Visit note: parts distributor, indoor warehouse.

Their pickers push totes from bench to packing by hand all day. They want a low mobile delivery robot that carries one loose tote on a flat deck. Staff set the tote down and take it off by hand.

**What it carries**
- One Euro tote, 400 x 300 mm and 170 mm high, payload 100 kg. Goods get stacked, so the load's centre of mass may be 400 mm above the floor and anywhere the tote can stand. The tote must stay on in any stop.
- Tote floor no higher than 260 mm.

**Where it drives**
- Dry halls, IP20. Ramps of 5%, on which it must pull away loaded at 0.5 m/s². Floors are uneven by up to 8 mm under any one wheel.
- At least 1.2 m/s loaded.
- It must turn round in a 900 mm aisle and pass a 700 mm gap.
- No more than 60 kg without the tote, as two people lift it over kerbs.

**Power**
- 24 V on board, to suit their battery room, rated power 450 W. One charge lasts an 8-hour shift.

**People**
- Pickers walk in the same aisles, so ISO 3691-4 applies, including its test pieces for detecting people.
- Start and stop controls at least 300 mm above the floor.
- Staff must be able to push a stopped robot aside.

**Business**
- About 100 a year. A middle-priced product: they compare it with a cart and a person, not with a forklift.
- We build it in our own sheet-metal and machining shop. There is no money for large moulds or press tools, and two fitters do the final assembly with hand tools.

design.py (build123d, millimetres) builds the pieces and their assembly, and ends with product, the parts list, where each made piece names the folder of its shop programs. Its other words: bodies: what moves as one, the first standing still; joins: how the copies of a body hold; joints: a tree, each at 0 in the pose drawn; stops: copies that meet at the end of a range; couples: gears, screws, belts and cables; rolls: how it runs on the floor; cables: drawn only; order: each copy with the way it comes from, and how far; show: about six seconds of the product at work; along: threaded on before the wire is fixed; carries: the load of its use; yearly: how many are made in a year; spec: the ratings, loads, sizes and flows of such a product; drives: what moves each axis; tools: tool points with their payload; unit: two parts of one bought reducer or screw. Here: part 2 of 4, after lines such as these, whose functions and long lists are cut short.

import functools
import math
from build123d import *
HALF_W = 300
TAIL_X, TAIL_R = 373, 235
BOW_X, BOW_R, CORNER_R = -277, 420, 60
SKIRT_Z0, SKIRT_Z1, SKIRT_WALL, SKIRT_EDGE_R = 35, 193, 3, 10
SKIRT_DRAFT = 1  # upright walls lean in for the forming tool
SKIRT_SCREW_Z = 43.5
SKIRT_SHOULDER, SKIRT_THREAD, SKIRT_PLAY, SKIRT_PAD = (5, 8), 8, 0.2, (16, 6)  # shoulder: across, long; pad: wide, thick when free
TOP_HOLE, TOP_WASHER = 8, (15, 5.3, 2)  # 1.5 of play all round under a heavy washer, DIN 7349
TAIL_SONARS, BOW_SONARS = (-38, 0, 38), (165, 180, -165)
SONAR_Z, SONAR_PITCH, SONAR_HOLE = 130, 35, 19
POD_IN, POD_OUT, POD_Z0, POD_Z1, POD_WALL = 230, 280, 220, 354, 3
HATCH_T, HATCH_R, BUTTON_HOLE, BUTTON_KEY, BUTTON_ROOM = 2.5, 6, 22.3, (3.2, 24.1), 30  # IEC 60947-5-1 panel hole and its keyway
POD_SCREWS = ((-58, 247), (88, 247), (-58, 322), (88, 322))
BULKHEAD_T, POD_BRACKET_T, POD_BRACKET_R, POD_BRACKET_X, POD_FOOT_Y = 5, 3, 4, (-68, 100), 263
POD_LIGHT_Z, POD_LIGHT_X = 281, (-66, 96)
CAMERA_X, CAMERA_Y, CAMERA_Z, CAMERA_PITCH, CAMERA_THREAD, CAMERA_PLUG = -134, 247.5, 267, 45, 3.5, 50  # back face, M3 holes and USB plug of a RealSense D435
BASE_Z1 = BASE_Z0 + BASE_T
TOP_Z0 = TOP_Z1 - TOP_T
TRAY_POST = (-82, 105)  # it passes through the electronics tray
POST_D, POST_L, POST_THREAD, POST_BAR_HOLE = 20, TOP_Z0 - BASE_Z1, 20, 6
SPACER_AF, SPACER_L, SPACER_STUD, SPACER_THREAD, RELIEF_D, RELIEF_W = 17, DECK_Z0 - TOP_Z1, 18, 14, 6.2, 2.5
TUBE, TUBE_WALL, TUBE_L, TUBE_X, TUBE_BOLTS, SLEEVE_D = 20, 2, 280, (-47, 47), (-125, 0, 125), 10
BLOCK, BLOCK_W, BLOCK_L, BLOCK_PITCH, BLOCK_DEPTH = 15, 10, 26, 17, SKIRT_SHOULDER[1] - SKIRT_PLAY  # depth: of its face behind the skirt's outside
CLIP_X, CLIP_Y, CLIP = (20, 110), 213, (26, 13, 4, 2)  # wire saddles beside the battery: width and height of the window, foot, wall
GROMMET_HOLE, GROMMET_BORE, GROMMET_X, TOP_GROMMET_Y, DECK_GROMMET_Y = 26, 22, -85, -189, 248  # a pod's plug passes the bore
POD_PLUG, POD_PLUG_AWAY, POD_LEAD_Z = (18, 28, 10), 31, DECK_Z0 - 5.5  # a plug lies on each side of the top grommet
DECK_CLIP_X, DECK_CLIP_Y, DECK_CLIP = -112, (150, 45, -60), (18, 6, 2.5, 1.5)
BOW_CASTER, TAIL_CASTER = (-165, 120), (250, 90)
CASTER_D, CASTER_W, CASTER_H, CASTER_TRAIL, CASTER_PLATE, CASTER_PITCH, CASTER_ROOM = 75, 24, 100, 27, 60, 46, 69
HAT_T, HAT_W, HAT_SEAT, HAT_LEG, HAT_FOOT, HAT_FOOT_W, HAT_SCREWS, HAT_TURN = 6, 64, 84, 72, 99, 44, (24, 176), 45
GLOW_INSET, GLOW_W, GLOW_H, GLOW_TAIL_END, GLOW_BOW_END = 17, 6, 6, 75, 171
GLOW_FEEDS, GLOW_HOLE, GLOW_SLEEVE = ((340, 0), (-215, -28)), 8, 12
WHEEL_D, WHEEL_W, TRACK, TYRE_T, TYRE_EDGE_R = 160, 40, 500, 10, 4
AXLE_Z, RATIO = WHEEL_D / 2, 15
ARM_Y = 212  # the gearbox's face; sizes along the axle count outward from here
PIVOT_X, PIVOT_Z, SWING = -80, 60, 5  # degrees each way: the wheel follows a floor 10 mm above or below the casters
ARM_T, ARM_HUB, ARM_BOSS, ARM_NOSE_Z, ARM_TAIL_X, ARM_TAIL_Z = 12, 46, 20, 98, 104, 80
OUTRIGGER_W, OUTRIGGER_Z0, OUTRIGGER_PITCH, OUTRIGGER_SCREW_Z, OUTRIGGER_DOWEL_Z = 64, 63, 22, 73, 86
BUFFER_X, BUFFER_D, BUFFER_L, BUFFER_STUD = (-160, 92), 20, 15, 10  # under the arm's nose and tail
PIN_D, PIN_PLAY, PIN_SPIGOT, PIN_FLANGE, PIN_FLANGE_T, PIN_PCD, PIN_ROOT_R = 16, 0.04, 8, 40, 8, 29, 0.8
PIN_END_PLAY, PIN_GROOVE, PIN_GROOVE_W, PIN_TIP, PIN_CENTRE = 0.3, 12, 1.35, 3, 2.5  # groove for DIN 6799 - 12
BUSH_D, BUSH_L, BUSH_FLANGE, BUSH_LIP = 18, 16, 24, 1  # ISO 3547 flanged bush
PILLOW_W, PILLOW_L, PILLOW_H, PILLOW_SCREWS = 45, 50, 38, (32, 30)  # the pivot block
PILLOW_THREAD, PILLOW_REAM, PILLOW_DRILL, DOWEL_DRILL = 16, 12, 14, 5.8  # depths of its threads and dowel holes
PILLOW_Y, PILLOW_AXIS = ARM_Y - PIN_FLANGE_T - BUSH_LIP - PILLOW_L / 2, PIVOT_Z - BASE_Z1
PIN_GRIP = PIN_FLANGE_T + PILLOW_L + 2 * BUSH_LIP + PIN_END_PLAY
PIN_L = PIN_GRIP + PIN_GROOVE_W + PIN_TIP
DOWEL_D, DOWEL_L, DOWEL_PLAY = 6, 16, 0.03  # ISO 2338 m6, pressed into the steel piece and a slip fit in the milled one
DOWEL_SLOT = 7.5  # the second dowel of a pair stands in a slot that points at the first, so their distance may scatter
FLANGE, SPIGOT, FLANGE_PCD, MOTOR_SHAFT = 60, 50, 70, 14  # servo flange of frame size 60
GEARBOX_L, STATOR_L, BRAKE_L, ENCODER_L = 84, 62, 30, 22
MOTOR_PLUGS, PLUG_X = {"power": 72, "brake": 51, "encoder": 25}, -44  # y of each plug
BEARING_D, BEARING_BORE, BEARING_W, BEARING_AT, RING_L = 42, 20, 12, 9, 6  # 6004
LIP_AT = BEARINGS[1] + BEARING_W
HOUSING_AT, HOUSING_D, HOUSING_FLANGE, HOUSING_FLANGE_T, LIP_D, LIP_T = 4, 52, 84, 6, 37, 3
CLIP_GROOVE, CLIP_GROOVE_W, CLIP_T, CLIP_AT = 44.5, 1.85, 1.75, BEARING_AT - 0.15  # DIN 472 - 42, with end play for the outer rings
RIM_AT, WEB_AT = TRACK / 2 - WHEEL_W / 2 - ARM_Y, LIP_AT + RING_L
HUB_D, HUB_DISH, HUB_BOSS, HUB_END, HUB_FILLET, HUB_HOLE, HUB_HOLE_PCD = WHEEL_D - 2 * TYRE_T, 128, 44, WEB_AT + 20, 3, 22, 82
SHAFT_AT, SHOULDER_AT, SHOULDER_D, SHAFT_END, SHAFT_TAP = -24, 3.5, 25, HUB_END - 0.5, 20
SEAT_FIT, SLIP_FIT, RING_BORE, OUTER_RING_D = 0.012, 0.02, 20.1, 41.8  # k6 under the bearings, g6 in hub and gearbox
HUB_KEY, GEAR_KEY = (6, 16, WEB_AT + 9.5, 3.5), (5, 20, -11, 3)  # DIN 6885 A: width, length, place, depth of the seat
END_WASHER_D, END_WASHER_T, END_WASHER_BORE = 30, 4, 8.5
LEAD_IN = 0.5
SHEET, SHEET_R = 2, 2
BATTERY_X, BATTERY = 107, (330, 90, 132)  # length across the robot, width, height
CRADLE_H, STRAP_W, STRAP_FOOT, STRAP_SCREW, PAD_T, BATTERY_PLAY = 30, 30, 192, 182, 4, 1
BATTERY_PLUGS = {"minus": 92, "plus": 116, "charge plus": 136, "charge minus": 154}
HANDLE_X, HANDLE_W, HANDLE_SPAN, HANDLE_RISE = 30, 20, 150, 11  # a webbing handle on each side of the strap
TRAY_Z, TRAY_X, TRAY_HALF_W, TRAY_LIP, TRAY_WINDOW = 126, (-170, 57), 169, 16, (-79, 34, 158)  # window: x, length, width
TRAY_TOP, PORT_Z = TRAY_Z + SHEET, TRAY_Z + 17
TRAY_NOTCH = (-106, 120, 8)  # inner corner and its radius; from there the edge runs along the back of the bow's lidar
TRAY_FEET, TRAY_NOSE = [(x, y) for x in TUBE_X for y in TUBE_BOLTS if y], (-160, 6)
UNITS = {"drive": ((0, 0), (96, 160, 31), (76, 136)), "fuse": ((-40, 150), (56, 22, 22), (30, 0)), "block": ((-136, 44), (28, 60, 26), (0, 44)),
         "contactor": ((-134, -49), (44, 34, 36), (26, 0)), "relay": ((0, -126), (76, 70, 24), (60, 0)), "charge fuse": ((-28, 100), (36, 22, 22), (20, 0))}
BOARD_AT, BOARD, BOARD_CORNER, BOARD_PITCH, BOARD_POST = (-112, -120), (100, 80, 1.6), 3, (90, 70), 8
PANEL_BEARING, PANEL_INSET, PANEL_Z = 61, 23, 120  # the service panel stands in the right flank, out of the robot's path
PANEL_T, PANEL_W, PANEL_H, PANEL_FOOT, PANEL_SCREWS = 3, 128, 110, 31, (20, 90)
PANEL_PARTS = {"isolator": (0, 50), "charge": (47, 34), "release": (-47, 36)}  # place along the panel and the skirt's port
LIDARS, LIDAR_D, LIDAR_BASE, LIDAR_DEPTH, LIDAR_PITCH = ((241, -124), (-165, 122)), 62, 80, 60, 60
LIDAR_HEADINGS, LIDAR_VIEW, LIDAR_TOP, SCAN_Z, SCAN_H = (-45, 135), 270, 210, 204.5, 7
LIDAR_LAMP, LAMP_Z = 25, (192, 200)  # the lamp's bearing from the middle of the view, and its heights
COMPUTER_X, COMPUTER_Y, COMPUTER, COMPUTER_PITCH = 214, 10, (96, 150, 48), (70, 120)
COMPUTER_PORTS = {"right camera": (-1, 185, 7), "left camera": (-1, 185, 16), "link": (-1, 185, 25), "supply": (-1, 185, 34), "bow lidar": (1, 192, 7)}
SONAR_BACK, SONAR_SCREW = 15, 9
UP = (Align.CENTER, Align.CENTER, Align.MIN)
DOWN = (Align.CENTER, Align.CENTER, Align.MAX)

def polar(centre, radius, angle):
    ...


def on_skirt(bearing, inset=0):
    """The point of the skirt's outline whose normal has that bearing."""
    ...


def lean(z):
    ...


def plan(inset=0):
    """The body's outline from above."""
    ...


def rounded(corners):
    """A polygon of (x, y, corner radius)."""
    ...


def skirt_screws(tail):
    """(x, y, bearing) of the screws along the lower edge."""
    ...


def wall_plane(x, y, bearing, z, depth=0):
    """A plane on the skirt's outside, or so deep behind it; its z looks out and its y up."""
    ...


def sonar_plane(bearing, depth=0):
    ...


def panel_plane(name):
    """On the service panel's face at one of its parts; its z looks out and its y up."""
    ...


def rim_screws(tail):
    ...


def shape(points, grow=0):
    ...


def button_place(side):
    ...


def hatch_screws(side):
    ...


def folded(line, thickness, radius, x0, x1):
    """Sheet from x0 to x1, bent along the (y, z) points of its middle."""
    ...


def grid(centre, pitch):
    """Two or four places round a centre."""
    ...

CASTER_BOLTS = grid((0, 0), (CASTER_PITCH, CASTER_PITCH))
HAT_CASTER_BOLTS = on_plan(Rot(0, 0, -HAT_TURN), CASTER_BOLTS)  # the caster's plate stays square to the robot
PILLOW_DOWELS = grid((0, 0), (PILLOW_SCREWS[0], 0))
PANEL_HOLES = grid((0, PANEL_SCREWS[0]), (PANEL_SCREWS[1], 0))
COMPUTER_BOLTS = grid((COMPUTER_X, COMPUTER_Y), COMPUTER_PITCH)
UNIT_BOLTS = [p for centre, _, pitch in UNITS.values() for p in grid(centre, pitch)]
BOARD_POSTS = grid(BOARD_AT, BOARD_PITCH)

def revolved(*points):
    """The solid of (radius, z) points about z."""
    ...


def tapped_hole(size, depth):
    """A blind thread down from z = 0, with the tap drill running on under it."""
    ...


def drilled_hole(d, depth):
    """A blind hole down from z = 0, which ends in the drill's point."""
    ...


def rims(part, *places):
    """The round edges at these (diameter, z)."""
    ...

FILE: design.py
def make_post():
    with BuildPart() as post:
        Cylinder(POST_D / 2, POST_L, align=UP)
        chamfer(post.edges().filter_by(GeomType.CIRCLE), LEAD_IN)
        with Locations((0, 0, POST_L), Rot(180, 0, 0)):
            add(tapped_hole(8, POST_THREAD), mode=Mode.SUBTRACT)
        with Locations(Plane((0, 0, POST_L / 2), z_dir=(1, 0, 0))):  # a bar holds the post while its screws are tightened
            Hole(POST_BAR_HOLE / 2)
    return post.part


def make_deck_spacer():
    with BuildPart() as spacer:
        with BuildSketch():
            RegularPolygon(SPACER_AF / 2, 6, major_radius=False)
        extrude(amount=SPACER_L)
        add(revolved((0, 0), (RELIEF_D / 2, 0), (RELIEF_D / 2, -RELIEF_W), (4, -RELIEF_W), (4, 1 - SPACER_STUD), (3, -SPACER_STUD), (0, -SPACER_STUD)))  # M8 stud with its relief
        with Locations((0, 0, SPACER_L)):
            add(tapped_hole(6, SPACER_THREAD), mode=Mode.SUBTRACT)
    return spacer.part


def hat_line():
    low, high = HAT_T / 2, CASTER_H - BASE_Z1 + HAT_T / 2
    return [(-HAT_FOOT, low), (-HAT_LEG, low), (-HAT_LEG, high), (HAT_LEG, high), (HAT_LEG, low), (HAT_FOOT, low)]


def make_caster_bracket():
    top, foot, high = HAT_W / 2, HAT_FOOT_W / 2, CASTER_H - BASE_Z1
    with BuildPart() as bracket:
        add(folded(hat_line(), HAT_T, HAT_T, -top, top))
        with BuildSketch(Plane.XZ):
            for s in (1, -1):
                add(shape([(s * foot, -1), (s * foot, 16), (s * top, high - 14), (s * (top + 1), high - 14), (s * (top + 1), -1)]))
        extrude(amount=HAT_FOOT, both=True, dir=(0, 1, 0), mode=Mode.SUBTRACT)
        with Locations((0, 0, high)):
            Cylinder(HAT_SEAT / 2, HAT_T, align=UP)
        with Locations(*grid((0, 0), HAT_SCREWS), *HAT_CASTER_BOLTS):
            Hole(6 / 2)
    return bracket.part


# ---------------------------------------------------------------- drive and suspension
FLANGE_BOLTS = [polar((0, 0), FLANGE_PCD / 2, a) for a in (45, 135, 225, 315)]
HUB_HOLES = [polar((0, 0), HUB_HOLE_PCD / 2, a) for a in (45, 135, 225, 315)]


# Places on the swing arm: x, and the height above the axle
ARM_PIVOT = (PIVOT_X, PIVOT_Z - AXLE_Z)
PIN_BOLTS = [polar((0, 0), PIN_PCD / 2, a) for a in (45, 135, 225, 315)]
ARM_PIN_BOLTS = [(ARM_PIVOT[0] + x, ARM_PIVOT[1] + y) for x, y in PIN_BOLTS]
OUTRIGGER_BOLTS = [(k * OUTRIGGER_PITCH, OUTRIGGER_SCREW_Z) for k in (-1, 0, 1)]
OUTRIGGER_DOWELS = [(k * OUTRIGGER_PITCH, OUTRIGGER_DOWEL_Z) for k in (-1, 1)]
ARM_BOLTS, ARM_DOWELS = ([(BOW_CASTER[0] + x, z - AXLE_Z) for x, z in places] for places in (OUTRIGGER_BOLTS, OUTRIGGER_DOWELS))


def stop_edge(x):
    """The arm's lower edge, which lies flat on a buffer at the end of the swing."""
    swing = math.radians(SWING)
    return x, PIVOT_Z + (BASE_Z1 + BUFFER_L - PIVOT_Z) / math.cos(swing) + abs(x - PIVOT_X) * math.tan(swing)


def arm_outline():
    nose, keel, crown = BOW_CASTER[0] - OUTRIGGER_W / 2, PIVOT_Z - ARM_BOSS, AXLE_Z + ARM_HUB
    lower = [(*stop_edge(nose), 4), (*stop_edge(PIVOT_X - 2 * ARM_BOSS), 15), (PIVOT_X - 16, keel, 12), (FLANGE / 2, AXLE_Z - ARM_HUB + 2, 20), (*stop_edge(FLANGE), 20), (*stop_edge(ARM_TAIL_X), 2)]
    upper = [(ARM_TAIL_X, ARM_TAIL_Z, 6), (FLANGE / 2, crown, 30), (-FLANGE / 2, crown, 30), (nose + OUTRIGGER_W, ARM_NOSE_Z, 30), (nose, ARM_NOSE_Z, 4)]
    return rounded([(x, z - AXLE_Z, r) for x, z, r in lower + upper])


def dowel_slot(depth):
    """A slot along x down from z = 0, with its lead-in."""
    width = DOWEL_D + DOWEL_PLAY
    with BuildPart(mode=Mode.PRIVATE) as slot:
        with BuildSketch():
            SlotOverall(DOWEL_SLOT + 2 * LEAD_IN, width + 2 * LEAD_IN)
        extrude(amount=-LEAD_IN, taper=45)
        with BuildSketch():
            SlotOverall(DOWEL_SLOT, width)
        extrude(amount=-depth)
    return slot.part


def make_swing_arm():
    """Both faces are alike, so one piece serves either side."""
    with BuildPart() as arm:
        extrude(arm_outline(), amount=ARM_T, dir=(0, 0, 1))
        for d, places in ((SPIGOT, [(0, 0)]), (PIN_D, [ARM_PIVOT]), (5.5, FLANGE_BOLTS + ARM_PIN_BOLTS), (6.6, ARM_BOLTS), (DOWEL_D + DOWEL_PLAY, ARM_DOWELS[:1])):
            with Locations(*places):
                Hole(d / 2)
        chamfer(rims(arm, *((d, z) for d in (SPIGOT, PIN_D, DOWEL_D + DOWEL_PLAY) for z in (0, ARM_T))), LEAD_IN)
        with Locations(ARM_DOWELS[1]), Locations((0, 0, ARM_T), Rot(180, 0, 0)):
            add(dowel_slot(ARM_T), mode=Mode.SUBTRACT)
    return arm.part


OUTRIGGER_REACH = ARM_Y - BOW_CASTER[1]


def outrigger_line():
    y, z = OUTRIGGER_REACH - HAT_T / 2, CASTER_H + HAT_T / 2
    return [(-OUTRIGGER_W / 2, z), (y, z), (y, OUTRIGGER_Z0)]


def make_outrigger():
    """Carries a front caster on the swing arm; its origin lies on the floor under the swivel."""
    with BuildPart() as outrigger:
        add(folded(outrigger_line(), HAT_T, HAT_T, -OUTRIGGER_W / 2, OUTRIGGER_W / 2))
        with Locations(*((x, y, CASTER_H) for x, y in CASTER_BOLTS)):
            Hole(6 / 2, HAT_T)
        for d, places in ((6, OUTRIGGER_BOLTS), (DOWEL_D, OUTRIGGER_DOWELS)):
            with Locations(Plane.XZ.offset(-OUTRIGGER_REACH)), Locations(*places):
                Hole(d / 2, HAT_T)
    return outrigger.part


def make_pivot_block():
    """Two dowels in the base plate aim it, and with it the drive wheel."""
    with BuildPart() as block:
        Box(PILLOW_W, PILLOW_L, PILLOW_H, align=UP)
        with Locations(*(Plane((0, s * PILLOW_L / 2, PILLOW_AXIS), z_dir=(0, s, 0)) for s in (1, -1))):
            CounterSinkHole(BUSH_D / 2, BUSH_D / 2 + LEAD_IN, counter_sink_angle=90)
        with Locations(Rot(180, 0, 0)):
            with Locations(*grid((0, 0), PILLOW_SCREWS)):
                add(tapped_hole(6, PILLOW_THREAD), mode=Mode.SUBTRACT)
            with Locations(PILLOW_DOWELS[0]):
                CounterSinkHole((DOWEL_D + DOWEL_PLAY) / 2, DOWEL_D / 2 + LEAD_IN, PILLOW_REAM, counter_sink_angle=90)
                add(drilled_hole(DOWEL_DRILL, PILLOW_DRILL), mode=Mode.SUBTRACT)
            with Locations(PILLOW_DOWELS[1]):
                add(dowel_slot(PILLOW_REAM), mode=Mode.SUBTRACT)
    return block.part


def make_pivot_pin():
    """Its flange lies on the arm's inner face at z = 0."""
    journal, spigot = PIN_D - PIN_PLAY, PIN_D - SLIP_FIT
    with BuildPart() as pin:
        for d, z0, z1 in ((spigot, 0, PIN_SPIGOT), (PIN_FLANGE, -PIN_FLANGE_T, 0), (journal, -PIN_L, -PIN_FLANGE_T)):
            add(tube(d, 0, z0, z1))
        fillet(rims(pin, (journal, -PIN_FLANGE_T)), PIN_ROOT_R)
        chamfer(rims(pin, (journal, -PIN_L), (spigot, PIN_SPIGOT)), LEAD_IN)
        add(tube(PIN_FLANGE, PIN_GROOVE, -PIN_GRIP - PIN_GROOVE_W, -PIN_GRIP), mode=Mode.SUBTRACT)
        with Locations(*PIN_BOLTS):
            Hole(5 / 2)
        with Locations((0, 0, -PIN_L)):
            Cone(PIN_CENTRE * math.tan(math.radians(30)), 0, PIN_CENTRE, align=UP, mode=Mode.SUBTRACT)
    return pin.part


def tube(outer, inner, z0, z1):
    return revolved((inner / 2, z0), (outer / 2, z0), (outer / 2, z1), (inner / 2, z1))


def make_bearing_housing():
    pilot, end = SPIGOT - SLIP_FIT, LIP_AT + LIP_T
    with BuildPart() as housing:
        add(tube(pilot, BEARING_D, HOUSING_AT, ARM_T))
        add(tube(HOUSING_FLANGE, BEARING_D, ARM_T, ARM_T + HOUSING_FLANGE_T))
        add(tube(HOUSING_D, BEARING_D, ARM_T, LIP_AT))
        add(tube(HOUSING_D, LIP_D, LIP_AT, end))
        chamfer(rims(housing, (pilot, HOUSING_AT), (BEARING_D, HOUSING_AT), (HOUSING_D, end)), LEAD_IN)
        add(tube(CLIP_GROOVE, 0, CLIP_AT - CLIP_GROOVE_W, CLIP_AT), mode=Mode.SUBTRACT)
        with Locations(*FLANGE_BOLTS):
            Hole(5.5 / 2)
    return housing.part


def key_plane(key, shaft_d):
    """The floor of a key's seat; x runs along the shaft."""
    return Plane((shaft_d / 2 - key[3], 0, key[2]), x_dir=(0, 0, 1), z_dir=(1, 0, 0))


def make_wheel_shaft():
    stub, seat, nose = MOTOR_SHAFT - SLIP_FIT, BEARING_BORE + SEAT_FIT, BEARING_BORE - SLIP_FIT
    with BuildPart() as shaft:
        for d, z0, z1 in ((stub, SHAFT_AT, SHOULDER_AT), (SHOULDER_D, SHOULDER_AT, BEARING_AT), (seat, BEARING_AT, LIP_AT), (nose, LIP_AT, SHAFT_END)):
            add(tube(d, 0, z0, z1))
        chamfer(rims(shaft, (stub, SHAFT_AT), (nose, SHAFT_END)), LEAD_IN)
        for key, d in ((HUB_KEY, BEARING_BORE), (GEAR_KEY, MOTOR_SHAFT)):
            with BuildSketch(key_plane(key, d)):
                SlotOverall(key[1], key[0])
            extrude(amount=key[0], mode=Mode.SUBTRACT)
        with Locations((0, 0, SHAFT_END)):
            add(tapped_hole(8, SHAFT_TAP), mode=Mode.SUBTRACT)
    return shaft.part


def make_inner_spacer():
    with BuildPart() as ring:
        add(tube(SHOULDER_D, RING_BORE, 0, RING_L))
    return ring.part


def make_outer_spacer():
    with BuildPart() as ring:
        add(tube(OUTER_RING_D, LIP_D, 0, RING_L))
    return ring.part


def make_end_washer():
    with BuildPart() as washer:
        add(tube(END_WASHER_D, END_WASHER_BORE, 0, END_WASHER_T))
        chamfer(rims(washer, (END_WASHER_D, END_WASHER_T)), 1)
    return washer.part


def keyway(width, reach, z0, z1):
    return Solid.make_box(reach, width, z1 - z0, Plane((0, -width / 2, z0)))


HUB_KEYWAY = BEARING_BORE / 2 + 2.8  # DIN 6885


def make_wheel_hub():
    with BuildPart() as hub:
        add(tube(HUB_D, BEARING_BORE, RIM_AT, RIM_AT + WHEEL_W))
        add(tube(HUB_BOSS, BEARING_BORE, WEB_AT, HUB_END))
        add(tube(HUB_DISH, 0, RIM_AT, WEB_AT), mode=Mode.SUBTRACT)
        fillet(rims(hub, (HUB_DISH, WEB_AT), (HUB_BOSS, RIM_AT + WHEEL_W)), HUB_FILLET)
        chamfer(rims(hub, (BEARING_BORE, WEB_AT), (HUB_BOSS, HUB_END), (HUB_DISH, RIM_AT)), LEAD_IN)
        add(keyway(HUB_KEY[0], HUB_KEYWAY, RIM_AT, HUB_END), mode=Mode.SUBTRACT)
        with Locations(*HUB_HOLES):
            Hole(HUB_HOLE / 2)
    return hub.part


def make_tyre():
    with BuildPart() as tyre:
        add(tube(WHEEL_D, HUB_D, RIM_AT, RIM_AT + WHEEL_W))
        fillet(rims(tyre, (WHEEL_D, RIM_AT), (WHEEL_D, RIM_AT + WHEEL_W)), TYRE_EDGE_R)
    return tyre.part


# ---------------------------------------------------------------- trays and holders
def cradle_line():
    y = BATTERY[1] / 2 + BATTERY_PLAY + SHEET / 2
    return [(-y, CRADLE_H), (-y, SHEET / 2), (y, SHEET / 2), (y, CRADLE_H)]


def make_battery_tray():
    with BuildPart() as tray:
        add(folded(cradle_line(), SHEET, SHEET_R, -BATTERY[0] / 2, BATTERY[0] / 2))
        with BuildSketch():
            RectangleRounded(2 * STRAP_FOOT, STRAP_W, 4)
        extrude(amount=SHEET)
        with Locations((STRAP_SCREW, 0), (-STRAP_SCREW, 0)):
            Hole(6.6 / 2)
    return tray.part


def strap_line():
    y, low, high = BATTERY[0] / 2 + BATTERY_PLAY + SHEET / 2, SHEET / 2, BATTERY[2] + PAD_T + SHEET / 2
    return [(-STRAP_FOOT, low), (-y, low), (-y, high), (y, high), (y, low), (STRAP_FOOT, low)]


def make_battery_strap():
    with BuildPart() as strap:
        add(folded(strap_line(), SHEET, SHEET_R, -STRAP_W / 2, STRAP_W / 2))
        with Locations((0, STRAP_SCREW), (0, -STRAP_SCREW)):
            Hole(6.6 / 2)
    return strap.part


def tray_line():
    return [(-TRAY_HALF_W, TRAY_LIP), (-TRAY_HALF_W, SHEET / 2), (TRAY_HALF_W, SHEET / 2), (TRAY_HALF_W, TRAY_LIP)]


def tray_window(grow=0):
    with BuildSketch(mode=Mode.PRIVATE) as sketch, Locations((TRAY_WINDOW[0], 0)):
        RectangleRounded(TRAY_WINDOW[1] + 2 * grow, TRAY_WINDOW[2] + 2 * grow, 8 + grow)
    return sketch.sketch


def tray_notch():
    (x, y, _), front, side = TRAY_NOTCH, TRAY_X[0], TRAY_HALF_W + SHEET
    return rounded([TRAY_NOTCH, (x, side, 0), (front, side, 0), (front, y - (x - front), 0)])


def make_electronics_tray():
    with BuildPart() as tray:
        add(folded(tray_line(), SHEET, SHEET_R, *TRAY_X))
        extrude(tray_window(), amount=SHEET, mode=Mode.SUBTRACT)
        extrude(tray_notch(), amount=TRAY_LIP, dir=(0, 0, 1), mode=Mode.SUBTRACT)
        for d, places in ((6.6, [*TRAY_FEET, TRAY_NOSE]), (4.5, UNIT_BOLTS), (4.2, BOARD_POSTS), (POST_D + 4, [TRAY_POST])):
            with Locations(*places):
                Hole(d / 2)
    return tray.part


def panel_line():
    return [(0, PANEL_H), (0, PANEL_T / 2), (PANEL_FOOT, PANEL_T / 2)]


def make_service_panel():
    width, across = BUTTON_KEY
    with BuildPart() as panel:
        add(folded(panel_line(), PANEL_T, POD_BRACKET_R, -PANEL_W / 2, PANEL_W / 2))
        with Locations(*PANEL_HOLES):
            Hole(CLINCH[5][0] / 2)
        with BuildSketch(Plane.XZ), Locations(*((u, PANEL_Z - BASE_Z1) for u, _ in PANEL_PARTS.values())):
            Circle(BUTTON_HOLE / 2)
            Rectangle(width, across - BUTTON_HOLE / 2, align=(Align.CENTER, Align.MIN))
        extrude(amount=PANEL_T, both=True, mode=Mode.SUBTRACT)
    return panel.part


def sonar_holder(radius):
    """Its face lies on the skirt's inside; z = 0 is the skirt's outside"""
    radius -= lean(SONAR_Z)
    with BuildPart() as holder:
        with BuildSketch(Plane.XY.offset(-SONAR_BACK)):
            RectangleRounded(62, 28, 6)
        extrude(amount=SONAR_BACK)
        with Locations(Rot(-SKIRT_DRAFT, 0, 0) * Pos(0, 0, -radius)):
            Cylinder(radius - SKIRT_WALL, 60, rotation=(90, 0, 0), mode=Mode.INTERSECT)
        with GridLocations(SONAR_PITCH, 0, 2, 1):
            Hole(17 / 2)
        with Locations((0, 0, -SONAR_BACK)), GridLocations(0, 2 * SONAR_SCREW, 1, 2):
            Cylinder(2.3 / 2, 9.5, align=UP, mode=Mode.SUBTRACT)
    return holder.part


def make_tail_sonar_holder():
    return sonar_holder(TAIL_R)


def make_bow_sonar_holder():
    return sonar_holder(BOW_R)


def make_control_board():
    with BuildPart() as board:
        with BuildSketch():
            RectangleRounded(*BOARD[:2], BOARD_CORNER)
            with GridLocations(*BOARD_PITCH, 2, 2):
                Circle(3.2 / 2, mode=Mode.SUBTRACT)
        extrude(amount=BOARD[2])
    return board.part


# ---------------------------------------------------------------- bought: drive units
STATOR_AT = -GEARBOX_L - STATOR_L
BRAKE_AT = STATOR_AT - BRAKE_L
GEAR_THREAD = 15
CLAMPS, CLAMP_D, CLAMP_W, CLAMP_SEAT = {"output": -9, "input": 12 - GEARBOX_L}, 36, 12, (-12, 4)


def clamp_screw(end):
    return Plane((*CLAMP_SEAT, CLAMPS[end]), x_dir=(1, 0, 0), z_dir=(0, 1, 0)).location


def square_flange(z0, z1):
    with BuildPart(mode=Mode.PRIVATE) as flange:
        with BuildSketch(Plane.XY.offset(z0)):
            RectangleRounded(FLANGE, FLANGE, 4)
        extrude(amount=z1 - z0)
    return flange.part


def motor_plug(name):
    return Solid.make_box(-PLUG_X - FLANGE / 2 + 2, 14, 11, Plane((PLUG_X, -7, MOTOR_PLUGS[name] - ARM_Y - 5.5)))


def make_gearbox_case():
    with BuildPart() as case:
        add([square_flange(-18, 0), square_flange(-GEARBOX_L, 24 - GEARBOX_L), tube(FLANGE - 1, 0, -GEARBOX_L, 0), tube(SPIGOT - SLIP_FIT, 0, 0, 3)])
        add([tube(25.1, 0, -GEARBOX_L, 3), tube(48, 0, -58, -22), tube(SPIGOT, 0, -GEARBOX_L, 3.5 - GEARBOX_L)], mode=Mode.SUBTRACT)
        with Locations(*((x, y, z) for x, y in FLANGE_BOLTS for z in (0, GEAR_THREAD - GEARBOX_L))):
            Cylinder(5 / 2, GEAR_THREAD, align=DOWN, mode=Mode.SUBTRACT)
        add([tube(CLAMP_D + 3, 0, z - CLAMP_W / 2 - 1, z + CLAMP_W / 2 + 1) for z in CLAMPS.values()], mode=Mode.SUBTRACT)
        with Locations(*map(clamp_screw, CLAMPS)):  # way for the key to each clamping hub
            Cylinder(8 / 2, FLANGE, align=UP, mode=Mode.SUBTRACT)
    return case.part


def gearbox_hub(end, solids, z0, z1):
    """A turning part of the gearbox with its keyed bore from z0 to z1, slit where the screw clamps it."""
    with BuildPart() as hub:
        add([*solids, tube(CLAMP_D, 0, CLAMPS[end] - CLAMP_W / 2, CLAMPS[end] + CLAMP_W / 2)])
        add([tube(MOTOR_SHAFT, 0, z0, z1), keyway(GEAR_KEY[0], MOTOR_SHAFT / 2 + 2.3, z0, z1), Rot(0, 0, 180) * keyway(1.5, CLAMP_D, z0, z1)], mode=Mode.SUBTRACT)
        with Locations(clamp_screw(end)):
            Cylinder(7.5 / 2, CLAMP_D, align=UP, mode=Mode.SUBTRACT)
            Cylinder(4.5 / 2, CLAMP_SEAT[1], align=DOWN, mode=Mode.SUBTRACT)
            Cylinder(4 / 2, CLAMP_D, align=DOWN, mode=Mode.SUBTRACT)
    return hub.part


def make_gearbox_output():
    return gearbox_hub("output", [tube(25, 0, -30, 3), tube(46, 0, -40, -22.1)], SHAFT_AT - 2, 3)


def make_gearbox_input():
    return gearbox_hub("input", [tube(25, 0, 4 - GEARBOX_L, -50), tube(46, 0, -57.9, -40.2)], -GEARBOX_L, 31 - GEARBOX_L)


def make_motor_stator():
    with BuildPart() as stator:
        add([square_flange(-GEARBOX_L - 8, -GEARBOX_L), tube(FLANGE - 1, 0, STATOR_AT, -GEARBOX_L), tube(SPIGOT - SLIP_FIT, 0, -GEARBOX_L, 3 - GEARBOX_L), motor_plug("power")])
        add([tube(MOTOR_SHAFT + 0.1, 0, STATOR_AT, 0), tube(33, 0, STATOR_AT + 8, -GEARBOX_L - 12)], mode=Mode.SUBTRACT)
        with Locations(*FLANGE_BOLTS):
            Hole(5.5 / 2)
    return stator.part


def make_motor_rotor():
    with BuildPart() as rotor:
        add([tube(MOTOR_SHAFT, 0, BRAKE_AT - 8, 30 - GEARBOX_L), tube(32, 0, STATOR_AT + 8.1, -GEARBOX_L - 12.1), keyway(GEAR_KEY[0], MOTOR_SHAFT / 2 + 2, 7 - GEARBOX_L, 27 - GEARBOX_L)])
        add([tube(44, 0, STATOR_AT - 9, STATOR_AT - 5), tube(38, 0, BRAKE_AT - 9.5, BRAKE_AT - 8)])  # brake disc and code disc
    return rotor.part


def make_motor_brake():
    with BuildPart() as brake:
        add([tube(FLANGE - 3, 0, BRAKE_AT, STATOR_AT), motor_plug("brake")])
        add([tube(MOTOR_SHAFT + 2, 0, BRAKE_AT, STATOR_AT), tube(46, 0, STATOR_AT - 9.2, STATOR_AT - 4.8)], mode=Mode.SUBTRACT)
    return brake.part


def make_motor_encoder():
    with BuildPart() as encoder:
        add(tube(FLANGE - 1, 0, BRAKE_AT - ENCODER_L, BRAKE_AT))
        fillet(rims(encoder, (FLANGE - 1, BRAKE_AT - ENCODER_L)), 4)
        add(motor_plug("encoder"))
        add(tube(46, 0, BRAKE_AT - ENCODER_L + 4, BRAKE_AT), mode=Mode.SUBTRACT)
    return encoder.part


def make_bearing_inner_ring():
    return tube(27, BEARING_BORE, 0, BEARING_W)


def make_bearing_outer_ring():
    return tube(BEARING_D, 27.1, 0, BEARING_W)


def make_circlip():
    with BuildPart() as clip:
        add(tube(CLIP_GROOVE, LIP_D, -CLIP_T, 0))
        add(keyway(8, CLIP_GROOVE, -CLIP_T, 0), mode=Mode.SUBTRACT)
    return clip.part


def make_key(key):
    with BuildPart() as part:
        with BuildSketch():
            SlotOverall(key[1], key[0])
        extrude(amount=key[0])
    return part.part


def make_pivot_bush():
    bore, seat = PIN_D / 2, BUSH_D / 2 + 0.015
    return revolved((bore, -BUSH_L), (seat, -BUSH_L), (seat, 0), (BUSH_FLANGE / 2, 0), (BUSH_FLANGE / 2, BUSH_LIP), (bore + PIN_ROOT_R, BUSH_LIP), (bore, BUSH_LIP - PIN_ROOT_R))

def make_e_clip():
    with BuildPart() as clip:
        add(tube(23, PIN_GROOVE, 0, 1.3))
        add(keyway(10.3, 12, 0, 1.3), mode=Mode.SUBTRACT)
    return clip.part


def make_buffer():
    return revolved((0, -BUFFER_STUD), (3, -BUFFER_STUD), (3, 0), (BUFFER_D / 2, 0), (BUFFER_D / 2, BUFFER_L), (0, BUFFER_L))


def make_dowel():
    return revolved((0, 0), (DOWEL_D / 2 - 0.6, 0), (DOWEL_D / 2, 0.6), (DOWEL_D / 2, DOWEL_L - 0.6), (DOWEL_D / 2 - 0.6, DOWEL_L), (0, DOWEL_L))


def make_caster_plate():
    with BuildPart() as plate:
        with BuildSketch(Plane.XY.offset(CASTER_H - 3)):
            RectangleRounded(CASTER_PLATE, CASTER_PLATE, 6)
            with GridLocations(CASTER_PITCH, CASTER_PITCH, 2, 2):
                Circle(6.6 / 2, mode=Mode.SUBTRACT)
        extrude(amount=3)
        add([tube(46, 0, CASTER_H - 9, CASTER_H - 3), tube(12, 0, CASTER_H - 17, CASTER_H - 3), tube(24, 0, CASTER_H - 19, CASTER_H - 16.1)])
    return plate.part


def make_caster_fork():
    top, inside = CASTER_H - 9.05, CASTER_W / 2 + 2
    with BuildPart() as fork:
        with BuildSketch(Plane.XZ):
            add(rounded([(-17, top - 2, 0), (-17, top - 16, 10), (CASTER_TRAIL - 4, CASTER_D / 2 - 13, 9), (CASTER_TRAIL + 13, CASTER_D / 2 - 4, 9), (19, top - 2, 0)]))
        extrude(amount=inside + 2.5, both=True, dir=(0, 1, 0))
        with Locations((0, 0, top - 7)):
            Box(120, 2 * inside, CASTER_H, align=DOWN, mode=Mode.SUBTRACT)
        add(tube(48, 0, top - 7, top))
        Hole(12.1 / 2)
        with Locations((CASTER_TRAIL, 0, CASTER_D / 2)):
            Cylinder(4, 2 * inside + 6, rotation=(90, 0, 0))
    return fork.part


def make_caster_wheel():
    with BuildPart() as wheel:
        Cylinder(CASTER_D / 2, CASTER_W)
        fillet(wheel.edges().filter_by(GeomType.CIRCLE), 5)
        add([tube(54, 22, s * (CASTER_W / 2 - 4), s * CASTER_W) for s in (1, -1)], mode=Mode.SUBTRACT)
        Cylinder(7, CASTER_W + 3.8)
        Hole(8.06 / 2)
    return wheel.part


# ---------------------------------------------------------------- bought: electrics; each is drawn with its keyed plugs mated
def plugs(places, size=(12, 10), length=6):
    """Plugs that end at (point, the way that their cable leaves)."""
    body = Solid.make_box(*size, length + 1, Plane((-size[0] / 2, -size[1] / 2, -length - 1)))
    return [Plane(point, x_dir=AFT if way[1] else RIGHT, z_dir=way).location * body for point, way in places]


FORE, AFT, LEFT, RIGHT, ABOVE, BELOW = (-1, 0, 0), (1, 0, 0), (0, -1, 0), (0, 1, 0), (0, 0, 1), (0, 0, -1)


def port(unit, way, offset=0, second=0):
    """Where a cable leaves a unit on the tray: offset runs along y, or along x on a side; second along x on the top."""
    (x, y), (length, width, height), _ = UNITS[unit]
    if way == ABOVE:
        return (x + second, y + offset, TRAY_TOP + height + 6), way
    return ((x + way[0] * (length / 2 + 6), y + offset, PORT_Z) if way[0] else (x + offset, y + way[1] * (width / 2 + 6), PORT_Z)), way


DRIVE_ROW, PORT_PITCH = ("bus", "left speed", "right speed", "safety"), 18
RELAY_ROWS = {22: ("coil", *DRIVE_ROW[1:]), 0: ("bow fields", "bow outputs", "release"), -22: ("board", "stop", "tail fields", "tail outputs")}


def port_row(unit, y, names):
    return {name: port(unit, ABOVE, y, PORT_PITCH * (k - (len(names) - 1) / 2)) for k, name in enumerate(names)}


PORTS = {
    "drive": {**{f"{side} {name}": port("drive", FORE, s * y) for side, s in (("right", 1), ("left", -1)) for name, y in MOTOR_PLUGS.items()},
              "plus": port("drive", FORE, -7), "minus": port("drive", FORE, 7), "logic": port("drive", ABOVE, -68, -41), **port_row("drive", -68, DRIVE_ROW)},
    **{name: {"in": port(name, FORE), "out": port(name, AFT)} for name in ("fuse", "charge fuse")},
    "block": {"plus in": port("block", FORE, 18), "plus out": port("block", FORE, -18), "minus in": port("block", RIGHT), "minus out": port("block", AFT, -2),
              "board plus": port("block", ABOVE, -18, -6), "board minus": port("block", ABOVE, -18, 6)},
    "contactor": {"in": port("contactor", FORE), "out": port("contactor", RIGHT), "coil": port("contactor", AFT)},
    "relay": {name: plug for y, row in RELAY_ROWS.items() for name, plug in port_row("relay", y, row).items()},
}


def unit(name, fins=0):
    """A cased unit where it stands on the tray"""
    centre, size, pitch = UNITS[name]
    with BuildPart() as case:
        with Locations((*centre, TRAY_TOP)):
            Box(*size, align=UP)
        fillet(case.edges().filter_by(Axis.Z), 2)
        if fins:
            with Locations((*centre, TRAY_TOP + size[2])), GridLocations(0, 10, 1, fins):
                Box(size[0], 6, 6, align=DOWN, mode=Mode.SUBTRACT)
        add(plugs(PORTS[name].values(), (9, 9)))
        with Locations(*((x, y, TRAY_TOP) for x, y in grid(centre, pitch))):
            Cylinder(4 / 2, 9, align=UP, mode=Mode.SUBTRACT)
    return case.part


def make_servo_drive():
    return unit("drive", fins=11)


def make_main_fuse():
    return unit("fuse")


def make_charge_fuse():
    return unit("charge fuse")


def make_terminal_block():
    return unit("block")


def make_contactor():
    return unit("contactor")


def make_safety_relay():
    return unit("relay")


BATTERY_PORTS = {name: ((BATTERY_X - BATTERY[1] / 2 - 6, y, PORT_Z), FORE) for name, y in BATTERY_PLUGS.items()}
COMPUTER_PLUGS = {name: ((x, COMPUTER_Y + s * (COMPUTER[1] / 2 + 6), TOP_Z0 - depth), (0, s, 0)) for name, (s, x, depth) in COMPUTER_PORTS.items()}
COMPUTER_PLUGS["tail lidar"] = ((COMPUTER_X + COMPUTER[0] / 2 + 6, -50, TOP_Z0 - 9), AFT)
BATTERY_TOP = BASE_Z1 + SHEET + BATTERY[2]


def make_battery():
    with BuildPart() as pack:
        with Locations((BATTERY_X, 0, BASE_Z1 + SHEET)):
            Box(BATTERY[1], BATTERY[0], BATTERY[2], align=UP)
        fillet(pack.edges(), 4)
        add(plugs(BATTERY_PORTS.values()))
        end, grip, low, high = HANDLE_SPAN / 2, HANDLE_SPAN / 3, BATTERY_TOP - 2, BATTERY_TOP + HANDLE_RISE
        for x in (BATTERY_X - HANDLE_X, BATTERY_X + HANDLE_X):
            add(folded([(-end, low), (-grip, high), (grip, high), (end, low)], 2, 20, x - HANDLE_W / 2, x + HANDLE_W / 2))
    return pack.part


def make_battery_pad():
    """Drawn free; the strap squeezes it by a third."""
    with BuildPart() as pad:
        Box(STRAP_W - 4, BATTERY[0] - 30, 1.5 * PAD_T, align=DOWN)
    return pad.part


def make_skirt_pad():
    """Drawn free; the skirt, 3 to 4.5 thick at its lower edge, squeezes it by 20 to 45%."""
    with BuildPart() as pad:
        Box(SKIRT_PAD[0], BLOCK, SKIRT_PAD[1], align=UP)
        Hole(SKIRT_SHOULDER[0] / 2 + 0.5)
    return pad.part


def make_computer():
    with BuildPart() as case:
        with Locations((COMPUTER_X, COMPUTER_Y, TOP_Z0)):
            Box(*COMPUTER, align=DOWN)
        fillet(case.edges().filter_by(Axis.Z), 3)
        with Locations((COMPUTER_X, COMPUTER_Y, TOP_Z0 - COMPUTER[2])), GridLocations(0, 10, 1, 13):
            Box(COMPUTER[0], 6, 10, align=UP, mode=Mode.SUBTRACT)
        add(plugs(COMPUTER_PLUGS.values(), (12, 8)))
        with Locations((COMPUTER_X + 20, COMPUTER_Y + COMPUTER[1] / 2 + 25, TOP_Z0 - 26)):  # Wi-Fi aerial
            Cylinder(5, 52, rotation=(90, 0, 0))
        with Locations(*((x, y, TOP_Z0) for x, y in COMPUTER_BOLTS)):
            Cylinder(4 / 2, 10, align=DOWN, mode=Mode.SUBTRACT)
    return case.part


LIDAR_PLUGS = {name: ((-LIDAR_BASE / 2 - 6, y, -9), FORE) for name, y in (("data", -13), ("outputs", 0), ("fields", 13))}


def make_lidar_lamp():
    with BuildPart() as lamp:
        add(tube(LIDAR_D, LIDAR_D - 4, *(z - TOP_Z0 for z in LAMP_Z)))
        with Locations(Rot(0, 0, LIDAR_LAMP) * Pos(LIDAR_D / 2, 0, 0)):
            Box(10, 4, 60, mode=Mode.INTERSECT)
    return lamp.part


def make_lidar():
    """Looks along +x; its plugs lie in the blind quarter behind."""
    head = LIDAR_TOP - TOP_Z0
    with BuildPart() as lidar:
        with BuildSketch():
            RectangleRounded(LIDAR_BASE, LIDAR_BASE, 6)
        extrude(amount=-LIDAR_DEPTH)
        Cylinder(LIDAR_D / 2, head, align=UP)
        fillet(rims(lidar, (LIDAR_D, head)), 1.5)
        with BuildSketch(Plane.XZ.rotated((0, 0, -LIDAR_VIEW / 2))), Locations((LIDAR_D / 2, SCAN_Z - TOP_Z0)):  # the window
            Rectangle(2, SCAN_H)
        revolve(axis=Axis.Z, revolution_arc=LIDAR_VIEW, mode=Mode.SUBTRACT)
        add(plugs(LIDAR_PLUGS.values(), (12, 8)))
        add(make_lidar_lamp(), mode=Mode.SUBTRACT)
        with GridLocations(LIDAR_PITCH, LIDAR_PITCH, 2, 2):
            Cylinder(3 / 2, 10, align=DOWN, mode=Mode.SUBTRACT)
    return lidar.part


SONAR_PLUGS = [((s * 28, 0, -SONAR_BACK - 6), (s, 0, 0)) for s in (1, -1)]


def make_sonar():
    with BuildPart() as sonar:
        with Locations((0, 0, -SONAR_BACK)):
            Box(60, 26, 2, align=DOWN)
            with GridLocations(SONAR_PITCH, 0, 2, 1):
                Cylinder(16 / 2, 10, align=UP)
            with GridLocations(0, 2 * SONAR_SCREW, 1, 2):
                Hole(3.2 / 2)
        with Locations((0, 0, 10 - SONAR_BACK)), GridLocations(SONAR_PITCH, 0, 2, 1):
            Cylinder(13 / 2, 1, align=DOWN, mode=Mode.SUBTRACT)
        add(plugs(SONAR_PLUGS, (10, 9), 10))
    return sonar.part


def make_camera():
    """Looks along -x from its back face"""
    with BuildPart() as camera:
        with BuildSketch(Plane.YZ):
            SlotOverall(90, 25, rotation=90)
        extrude(amount=-25)
        with Locations((-5, 0, CAMERA_PLUG + 4)):  # angled USB plug in the upper end
            Box(8, 12, 12, align=DOWN)
        add(plugs([((9, 0, CAMERA_PLUG), AFT)], (8, 8), 10))
        with Locations(Plane.YZ.offset(-25)), Locations(*((0, z) for z in (-32, -14, 18, 32))):
            Cylinder(4, 2, mode=Mode.SUBTRACT)
        with Locations(Plane.YZ), GridLocations(0, CAMERA_PITCH, 1, 2):
            Cylinder(3 / 2, CAMERA_THREAD, align=DOWN, mode=Mode.SUBTRACT)
    return camera.part


def make_pod_light():
    """Stands on its back at y = 0"""
    x0, x1 = POD_LIGHT_X
    with BuildPart() as strip:
        with Locations(((x0 + x1) / 2, 1.5, 0)):
            Box(x1 - x0, 3, 12)
        with Locations((x0 + 4, 7.5, 0)):
            Box(8, 15, 8)
    return strip.part


def glow_strip(tail):
    """Side-bending strip under the base plate, with a moulded sleeve that leads its cable through the plate"""
    x_end = on_skirt(GLOW_TAIL_END if tail else GLOW_BOW_END, GLOW_INSET)[0]
    with BuildPart() as strip:
        with BuildSketch():
            add(plan(GLOW_INSET))
            add(plan(GLOW_INSET + GLOW_W), mode=Mode.SUBTRACT)
            with Locations((x_end, 0) if tail else (BOW_X, 0)):
                Rectangle(*((HALF_W, 2 * HALF_W) if tail else (60, 2 * on_skirt(GLOW_BOW_END, GLOW_INSET)[1])), align=(Align.MIN, Align.CENTER), mode=Mode.INTERSECT)
            (x, y), way = GLOW_FEEDS[not tail], 1 if tail else -1
            with Locations((x - way * 6, y)):
                Rectangle(abs((TAIL_X if tail else BOW_X) - x) - GLOW_INSET + 3, 12, align=(Align.MIN if tail else Align.MAX, Align.CENTER))
        extrude(amount=GLOW_H, dir=(0, 0, -1))
        with Locations((x, y)):
            Cylinder(GLOW_HOLE / 2 - 0.5, GLOW_SLEEVE, align=UP)
    return strip.part


def make_tail_glow_strip():
    return glow_strip(tail=True)


def make_bow_glow_strip():
    return glow_strip(tail=False)


BARREL_D, BARREL_L, STOP_TOP, STOP_TRAVEL = 22, 36, 37, 4  # panel units stand on the panel's face at z = 0


def make_push_button():
    with BuildPart() as button:
        add([tube(25, 0, 0, 2), tube(BARREL_D, 0, -BARREL_L, 0)])
        chamfer(rims(button, (25, 2)), 1)
        add(make_button_lamp(), mode=Mode.SUBTRACT)
    return button.part


def make_button_lamp():
    return tube(19, 14, 0, 2)


def make_stop_switch():
    """A one-piece switch: both contacts lie inside its barrel."""
    with BuildPart() as switch:
        add([tube(29, 0, 0, 17), tube(BARREL_D, 0, -BARREL_L, 0)])
        add(tube(16.1, 0, 17 - 14, 17), mode=Mode.SUBTRACT)
    return switch.part


def make_stop_mushroom():
    with BuildPart() as cap:
        add(revolved((0, 3 + STOP_TRAVEL), (8, 3 + STOP_TRAVEL), (8, 17 + STOP_TRAVEL), (13, 17 + STOP_TRAVEL), (13, STOP_TOP - 10), (21, STOP_TOP - 7), (21, STOP_TOP), (0, STOP_TOP)))
        fillet(rims(cap, (42, STOP_TOP)), 4)
    return cap.part


def panel_lug():
    """Keeps a unit from turning in the service panel."""
    width, reach = BUTTON_KEY[0] - 0.4, BUTTON_KEY[1] - BUTTON_HOLE / 2 - 0.3
    return Solid.make_box(width, reach, PANEL_T - 0.5, Plane((-width / 2, 0, 0.25 - PANEL_T)))


def make_release_switch():
    with BuildPart() as switch:
        add([tube(28, 0, 0, 5), tube(BARREL_D, 0, -BARREL_L, 0), panel_lug()])
        with BuildSketch(Plane.XY.offset(5)):
            SlotOverall(24, 7, rotation=90)
        extrude(amount=7)
    return switch.part


def make_charge_socket():
    with BuildPart() as socket:
        add([tube(27, 0, 0, 9), tube(BARREL_D, 0, -BARREL_L, 0), panel_lug()])
        add([tube(18, 16, -4, 9), keyway(3, 11, 2, 9)], mode=Mode.SUBTRACT)
        with Locations((0, 0, -4)), PolarLocations(5, 4, 45):  # the live contacts are sunken sleeves
            Cylinder(1.2, 13, align=UP, mode=Mode.SUBTRACT)
    return socket.part


ISOLATOR_PLUGS = {name: ((x, 29, -30), RIGHT) for name, x in (("in", 12), ("out", -12))}
SPINDLE, SPINDLE_TOP, KNOB_SCREW_AT = 6, 11, 13


def make_isolator():
    with BuildPart() as isolator:
        with Locations((0, 0, -PANEL_T)):
            Box(46, 46, 42, align=DOWN)
        fillet(isolator.edges().filter_by(Axis.Z), 4)
        add([tube(BARREL_D, 0, -PANEL_T, 6), panel_lug(), *plugs(ISOLATOR_PLUGS.values(), (9, 9))])
        Box(SPINDLE, SPINDLE, SPINDLE_TOP, align=UP)
        add(tube(3, 0, 2, SPINDLE_TOP), mode=Mode.SUBTRACT)
    return isolator.part


def make_isolator_knob():
    with BuildPart() as knob:
        add(tube(38, 0, 6, 10))
        with Locations((0, 0, 10)):
            Box(10, 34, 7, align=UP)
        Box(SPINDLE, SPINDLE, SPINDLE_TOP, align=UP, mode=Mode.SUBTRACT)
        with Locations((0, 0, 17)):
            CounterBoreHole(3.4 / 2, 6 / 2, 17 - KNOB_SCREW_AT)
    return knob.part


def make_panel_nut():
    return tube(27, BARREL_D, -4, 0)


def make_grommet(panel):
    bore, hole, flange = GROMMET_BORE / 2, GROMMET_HOLE / 2, GROMMET_HOLE / 2 + 1.5
    return revolved((bore, -2), (hole, -2), (hole + 0.7, 0), (hole, 0), (hole, panel), (flange, panel), (flange, panel + 1.5), (bore, panel + 1.5))


def make_pod_plug():
    """Plug and socket of a pod's three leads, mated, in their clip under the deck."""
    with BuildPart() as plug:
        Box(POD_PLUG[0] + 6, 20, 1, align=DOWN)
        Box(*POD_PLUG, align=DOWN)
    return plug.part


def saddle(width, height, foot, wall):
    with BuildPart() as clip:
        Box(19, width + 2 * wall, foot, align=DOWN)
        Box(5, width + 2 * wall, foot + height + wall, align=DOWN)
        with Locations((0, 0, -foot)):
            Box(5, width, height, align=DOWN, mode=Mode.SUBTRACT)
    return clip.part


def make_cable_clip():
    return saddle(*CLIP)


def make_deck_clip():
    return saddle(*DECK_CLIP)


def make_stiffener_sleeve():
    return tube(SLEEVE_D, 6.4, 0, TUBE - TUBE_WALL)


def make_edge_trim():
    with BuildPart() as trim:
        with BuildSketch(Plane.XY.offset(-1)):
            add(tray_window(2))
            add(tray_window(-1), mode=Mode.SUBTRACT)
        extrude(amount=SHEET + 2)
        with BuildSketch():
            add(tray_window(3))
            add(tray_window(), mode=Mode.SUBTRACT)
        extrude(amount=SHEET, mode=Mode.SUBTRACT)
    return trim.part


# ---------------------------------------------------------------- bought: fasteners
PITCH = {3: 0.5, 4: 0.7, 5: 0.8, 6: 1, 8: 1.25}
SUNK = {3: 6.72, 5: 11.2, 6: 13.44}  # heads of ISO 10642
CLINCH = {5: (6.4, 8.7, 2)}  # shank, body, height
BUTTON_HEAD = {3: (5.7, 1.65, 2), 4: (7.6, 2.2, 2.5), 5: (9.5, 2.75, 3), 6: (10.5, 3.3, 4), 8: (14, 4.4, 5)}  # ISO 7380: across, high, key
CAP_HEAD = {4: (7, 4, 3), 5: (8.5, 5, 4), 6: (10, 6, 5)}  # ISO 4762
PAN_HEAD = {2.9: (5.5, 2.4), 3: (5.6, 2.4), 3.5: (6.6, 2.9)}


def hexagon(across, z0, z1):
    with BuildPart(mode=Mode.PRIVATE) as prism:
        with BuildSketch(Plane.XY.offset(z0)):
            RegularPolygon(across / 2, 6, major_radius=False)
        extrude(amount=z1 - z0)
    return prism.part


@functools.cache
def make_screw(name):
    """A screw by its standard name, such as ISO7380 M4x12."""
    kind, sizes = name.split()
    d, length = map(float, sizes.lstrip("M").split("x"))
    with BuildPart() as screw:
        add(revolved((0, 0), (d / 2, 0), (d / 2, 0.12 * d - length), (0.38 * d, -length), (0, -length)))
        if kind == "ISO7380":
            across, high, key = BUTTON_HEAD[d]
            with BuildSketch(Plane.XZ):
                with BuildLine():
                    Polyline((0.22 * across + 0.2, high), (0, high), (0, 0), (across / 2, 0), (across / 2, 0.15 * high))
                    RadiusArc((across / 2, 0.15 * high), (0.22 * across + 0.2, high), -0.5 * across)
                make_face()
            revolve(axis=Axis.Z)
            add(hexagon(key, 0.3 * high, high), mode=Mode.SUBTRACT)
        elif kind == "ISO4762":
            across, high, key = CAP_HEAD[d]
            Cylinder(across / 2, high, align=UP)
            add(hexagon(key, high / 2, high), mode=Mode.SUBTRACT)
        elif kind == "ISO10642":
            add(revolved((0, 0), (SUNK[d] / 2, 0), (0, -SUNK[d] / 2)))
            add(hexagon(BUTTON_HEAD[d][2], -0.4 * d, 0), mode=Mode.SUBTRACT)
        else:
            across, high = PAN_HEAD[d]
            Cylinder(across / 2, high, align=UP)
            fillet(rims(screw, (across, high)), high / 2)
            with Locations((0, 0, high)), PolarLocations(0, 2, angular_range=180):
                Box(across / 2, 0.7, high / 2, align=DOWN, mode=Mode.SUBTRACT)
    return screw.part


def make_skirt_screw():
    """Its shoulder seats at z = 0."""
    (across, length), (head, high) = SKIRT_SHOULDER, (10, 1.5)
    with BuildPart() as screw:
        add([revolved((0, 0), (2, 0), (2, 0.5 - SKIRT_THREAD), (1.5, -SKIRT_THREAD), (0, -SKIRT_THREAD)), tube(across, 0, 0, length), tube(head, 0, length, length + high)])
        chamfer(rims(screw, (head, length + high)), 1)
        add(hexagon(2.5, length - 1, length + high), mode=Mode.SUBTRACT)
    return screw.part


def make_locknut():
    with BuildPart() as nut:
        add([hexagon(10, 0, 5.2), tube(9.2, 0, 5.2, 7)])
        Hole(6 / 2)
    return nut.part


def make_washer():
    outer, bore, thickness = TOP_WASHER
    return tube(outer, bore, 0, thickness)


def make_clinch_nut():
    shank, body, high = CLINCH[5]
    return revolved((2.5, -0.9), (shank / 2, -0.9), (shank / 2, 0), (body / 2, 0), (body / 2, high), (2.5, high))


def make_insert(size, length):
    return tube(size + 1, size, -length, 0)


def make_board_standoff():
    return tube(4.2, 3, 0, BOARD_POST)


def make_pillar(length):
    with BuildPart() as pillar:
        add(hexagon(10, 0, length))
        add([tube(6, 0, 0, 14), tube(6, 0, length - 14, length)], mode=Mode.SUBTRACT)
    return pillar.part


# ---------------------------------------------------------------- where the copies go
SIDES = (1, -1)  # copy 1 is on the right, copy 2 on the left
SIDE_NAMES = ("right", "left")
FLIP = Rot(180, 0, 0)
AXLES = [Pos(0, 0, AXLE_Z) * Rot(90 - 90 * s, 0, 0) * Pos(0, ARM_Y, 0) * Rot(-90, 0, 0) for s in SIDES]  # z runs outward from the gearbox's face
ARMS = [Pos(0, s * (ARM_Y + ARM_T / 2) + ARM_T / 2, AXLE_Z) * Rot(90, 0, 0) for s in SIDES]
PIVOTS = [Plane((PIVOT_X, s * ARM_Y, PIVOT_Z), x_dir=AFT, z_dir=(0, s, 0)).location for s in SIDES]
OUTRIGGERS = [Location((BOW_CASTER[0], s * BOW_CASTER[1], 0), 90 - 90 * s) for s in SIDES]
TAIL_SONAR_PLACES, BOW_SONAR_PLACES = ([sonar_plane(b).location for b in bearings] for bearings in (TAIL_SONARS, BOW_SONARS))
SONAR_PLACES = TAIL_SONAR_PLACES + BOW_SONAR_PLACES
ON_PANEL = {name: panel_plane(name).location for name in PANEL_PARTS}
STOP, START = (Pos(x, s * y, z) for s in SIDES for x, y, z in [button_place(s)])
POD_LIGHTS = [Pos(0, s * (POD_IN + POD_WALL + POD_BRACKET_T), POD_LIGHT_Z) * Rot(90 - 90 * s, 0, 0) for s in SIDES]
POD_BOLTS = [Plane((x, s * POD_IN, z), z_dir=(0, -s, 0)).location for s in SIDES for x, z in POD_SCREWS]
HATCH_BOLTS = [Pos(x, s * y, z) for s in SIDES for x, y, z in hatch_screws(s)]
RIM_BOLTS = rim_screws(True) + rim_screws(False)
SKIRT_BOLTS = [wall_plane(*s, SKIRT_SCREW_Z, BLOCK_DEPTH).location for s in skirt_screws(True) + skirt_screws(False)]


def above(points, z):
    return [Pos(x, y, z) for x, y in points]


def below(points, z):
    return [Pos(x, y, z) * FLIP for x, y in points]


def on_axles(*heights):
    return [axle * Pos(0, 0, z) for axle in AXLES for z in heights]


def on_flanges(z, turn=Rot(0, 0, 0)):
    return [axle * Pos(x, y, z) * turn for axle in AXLES for x, y in FLANGE_BOLTS]


def on_arms(points, depth=0):
    """Places on each arm's outer face, or so deep in it, that look outward."""
    return [Plane((x, s * (ARM_Y + ARM_T - depth), AXLE_Z + z), z_dir=(0, s, 0)).location for s in SIDES for x, z in points]


def copies(piece, places):
    return [place * piece for place in places]
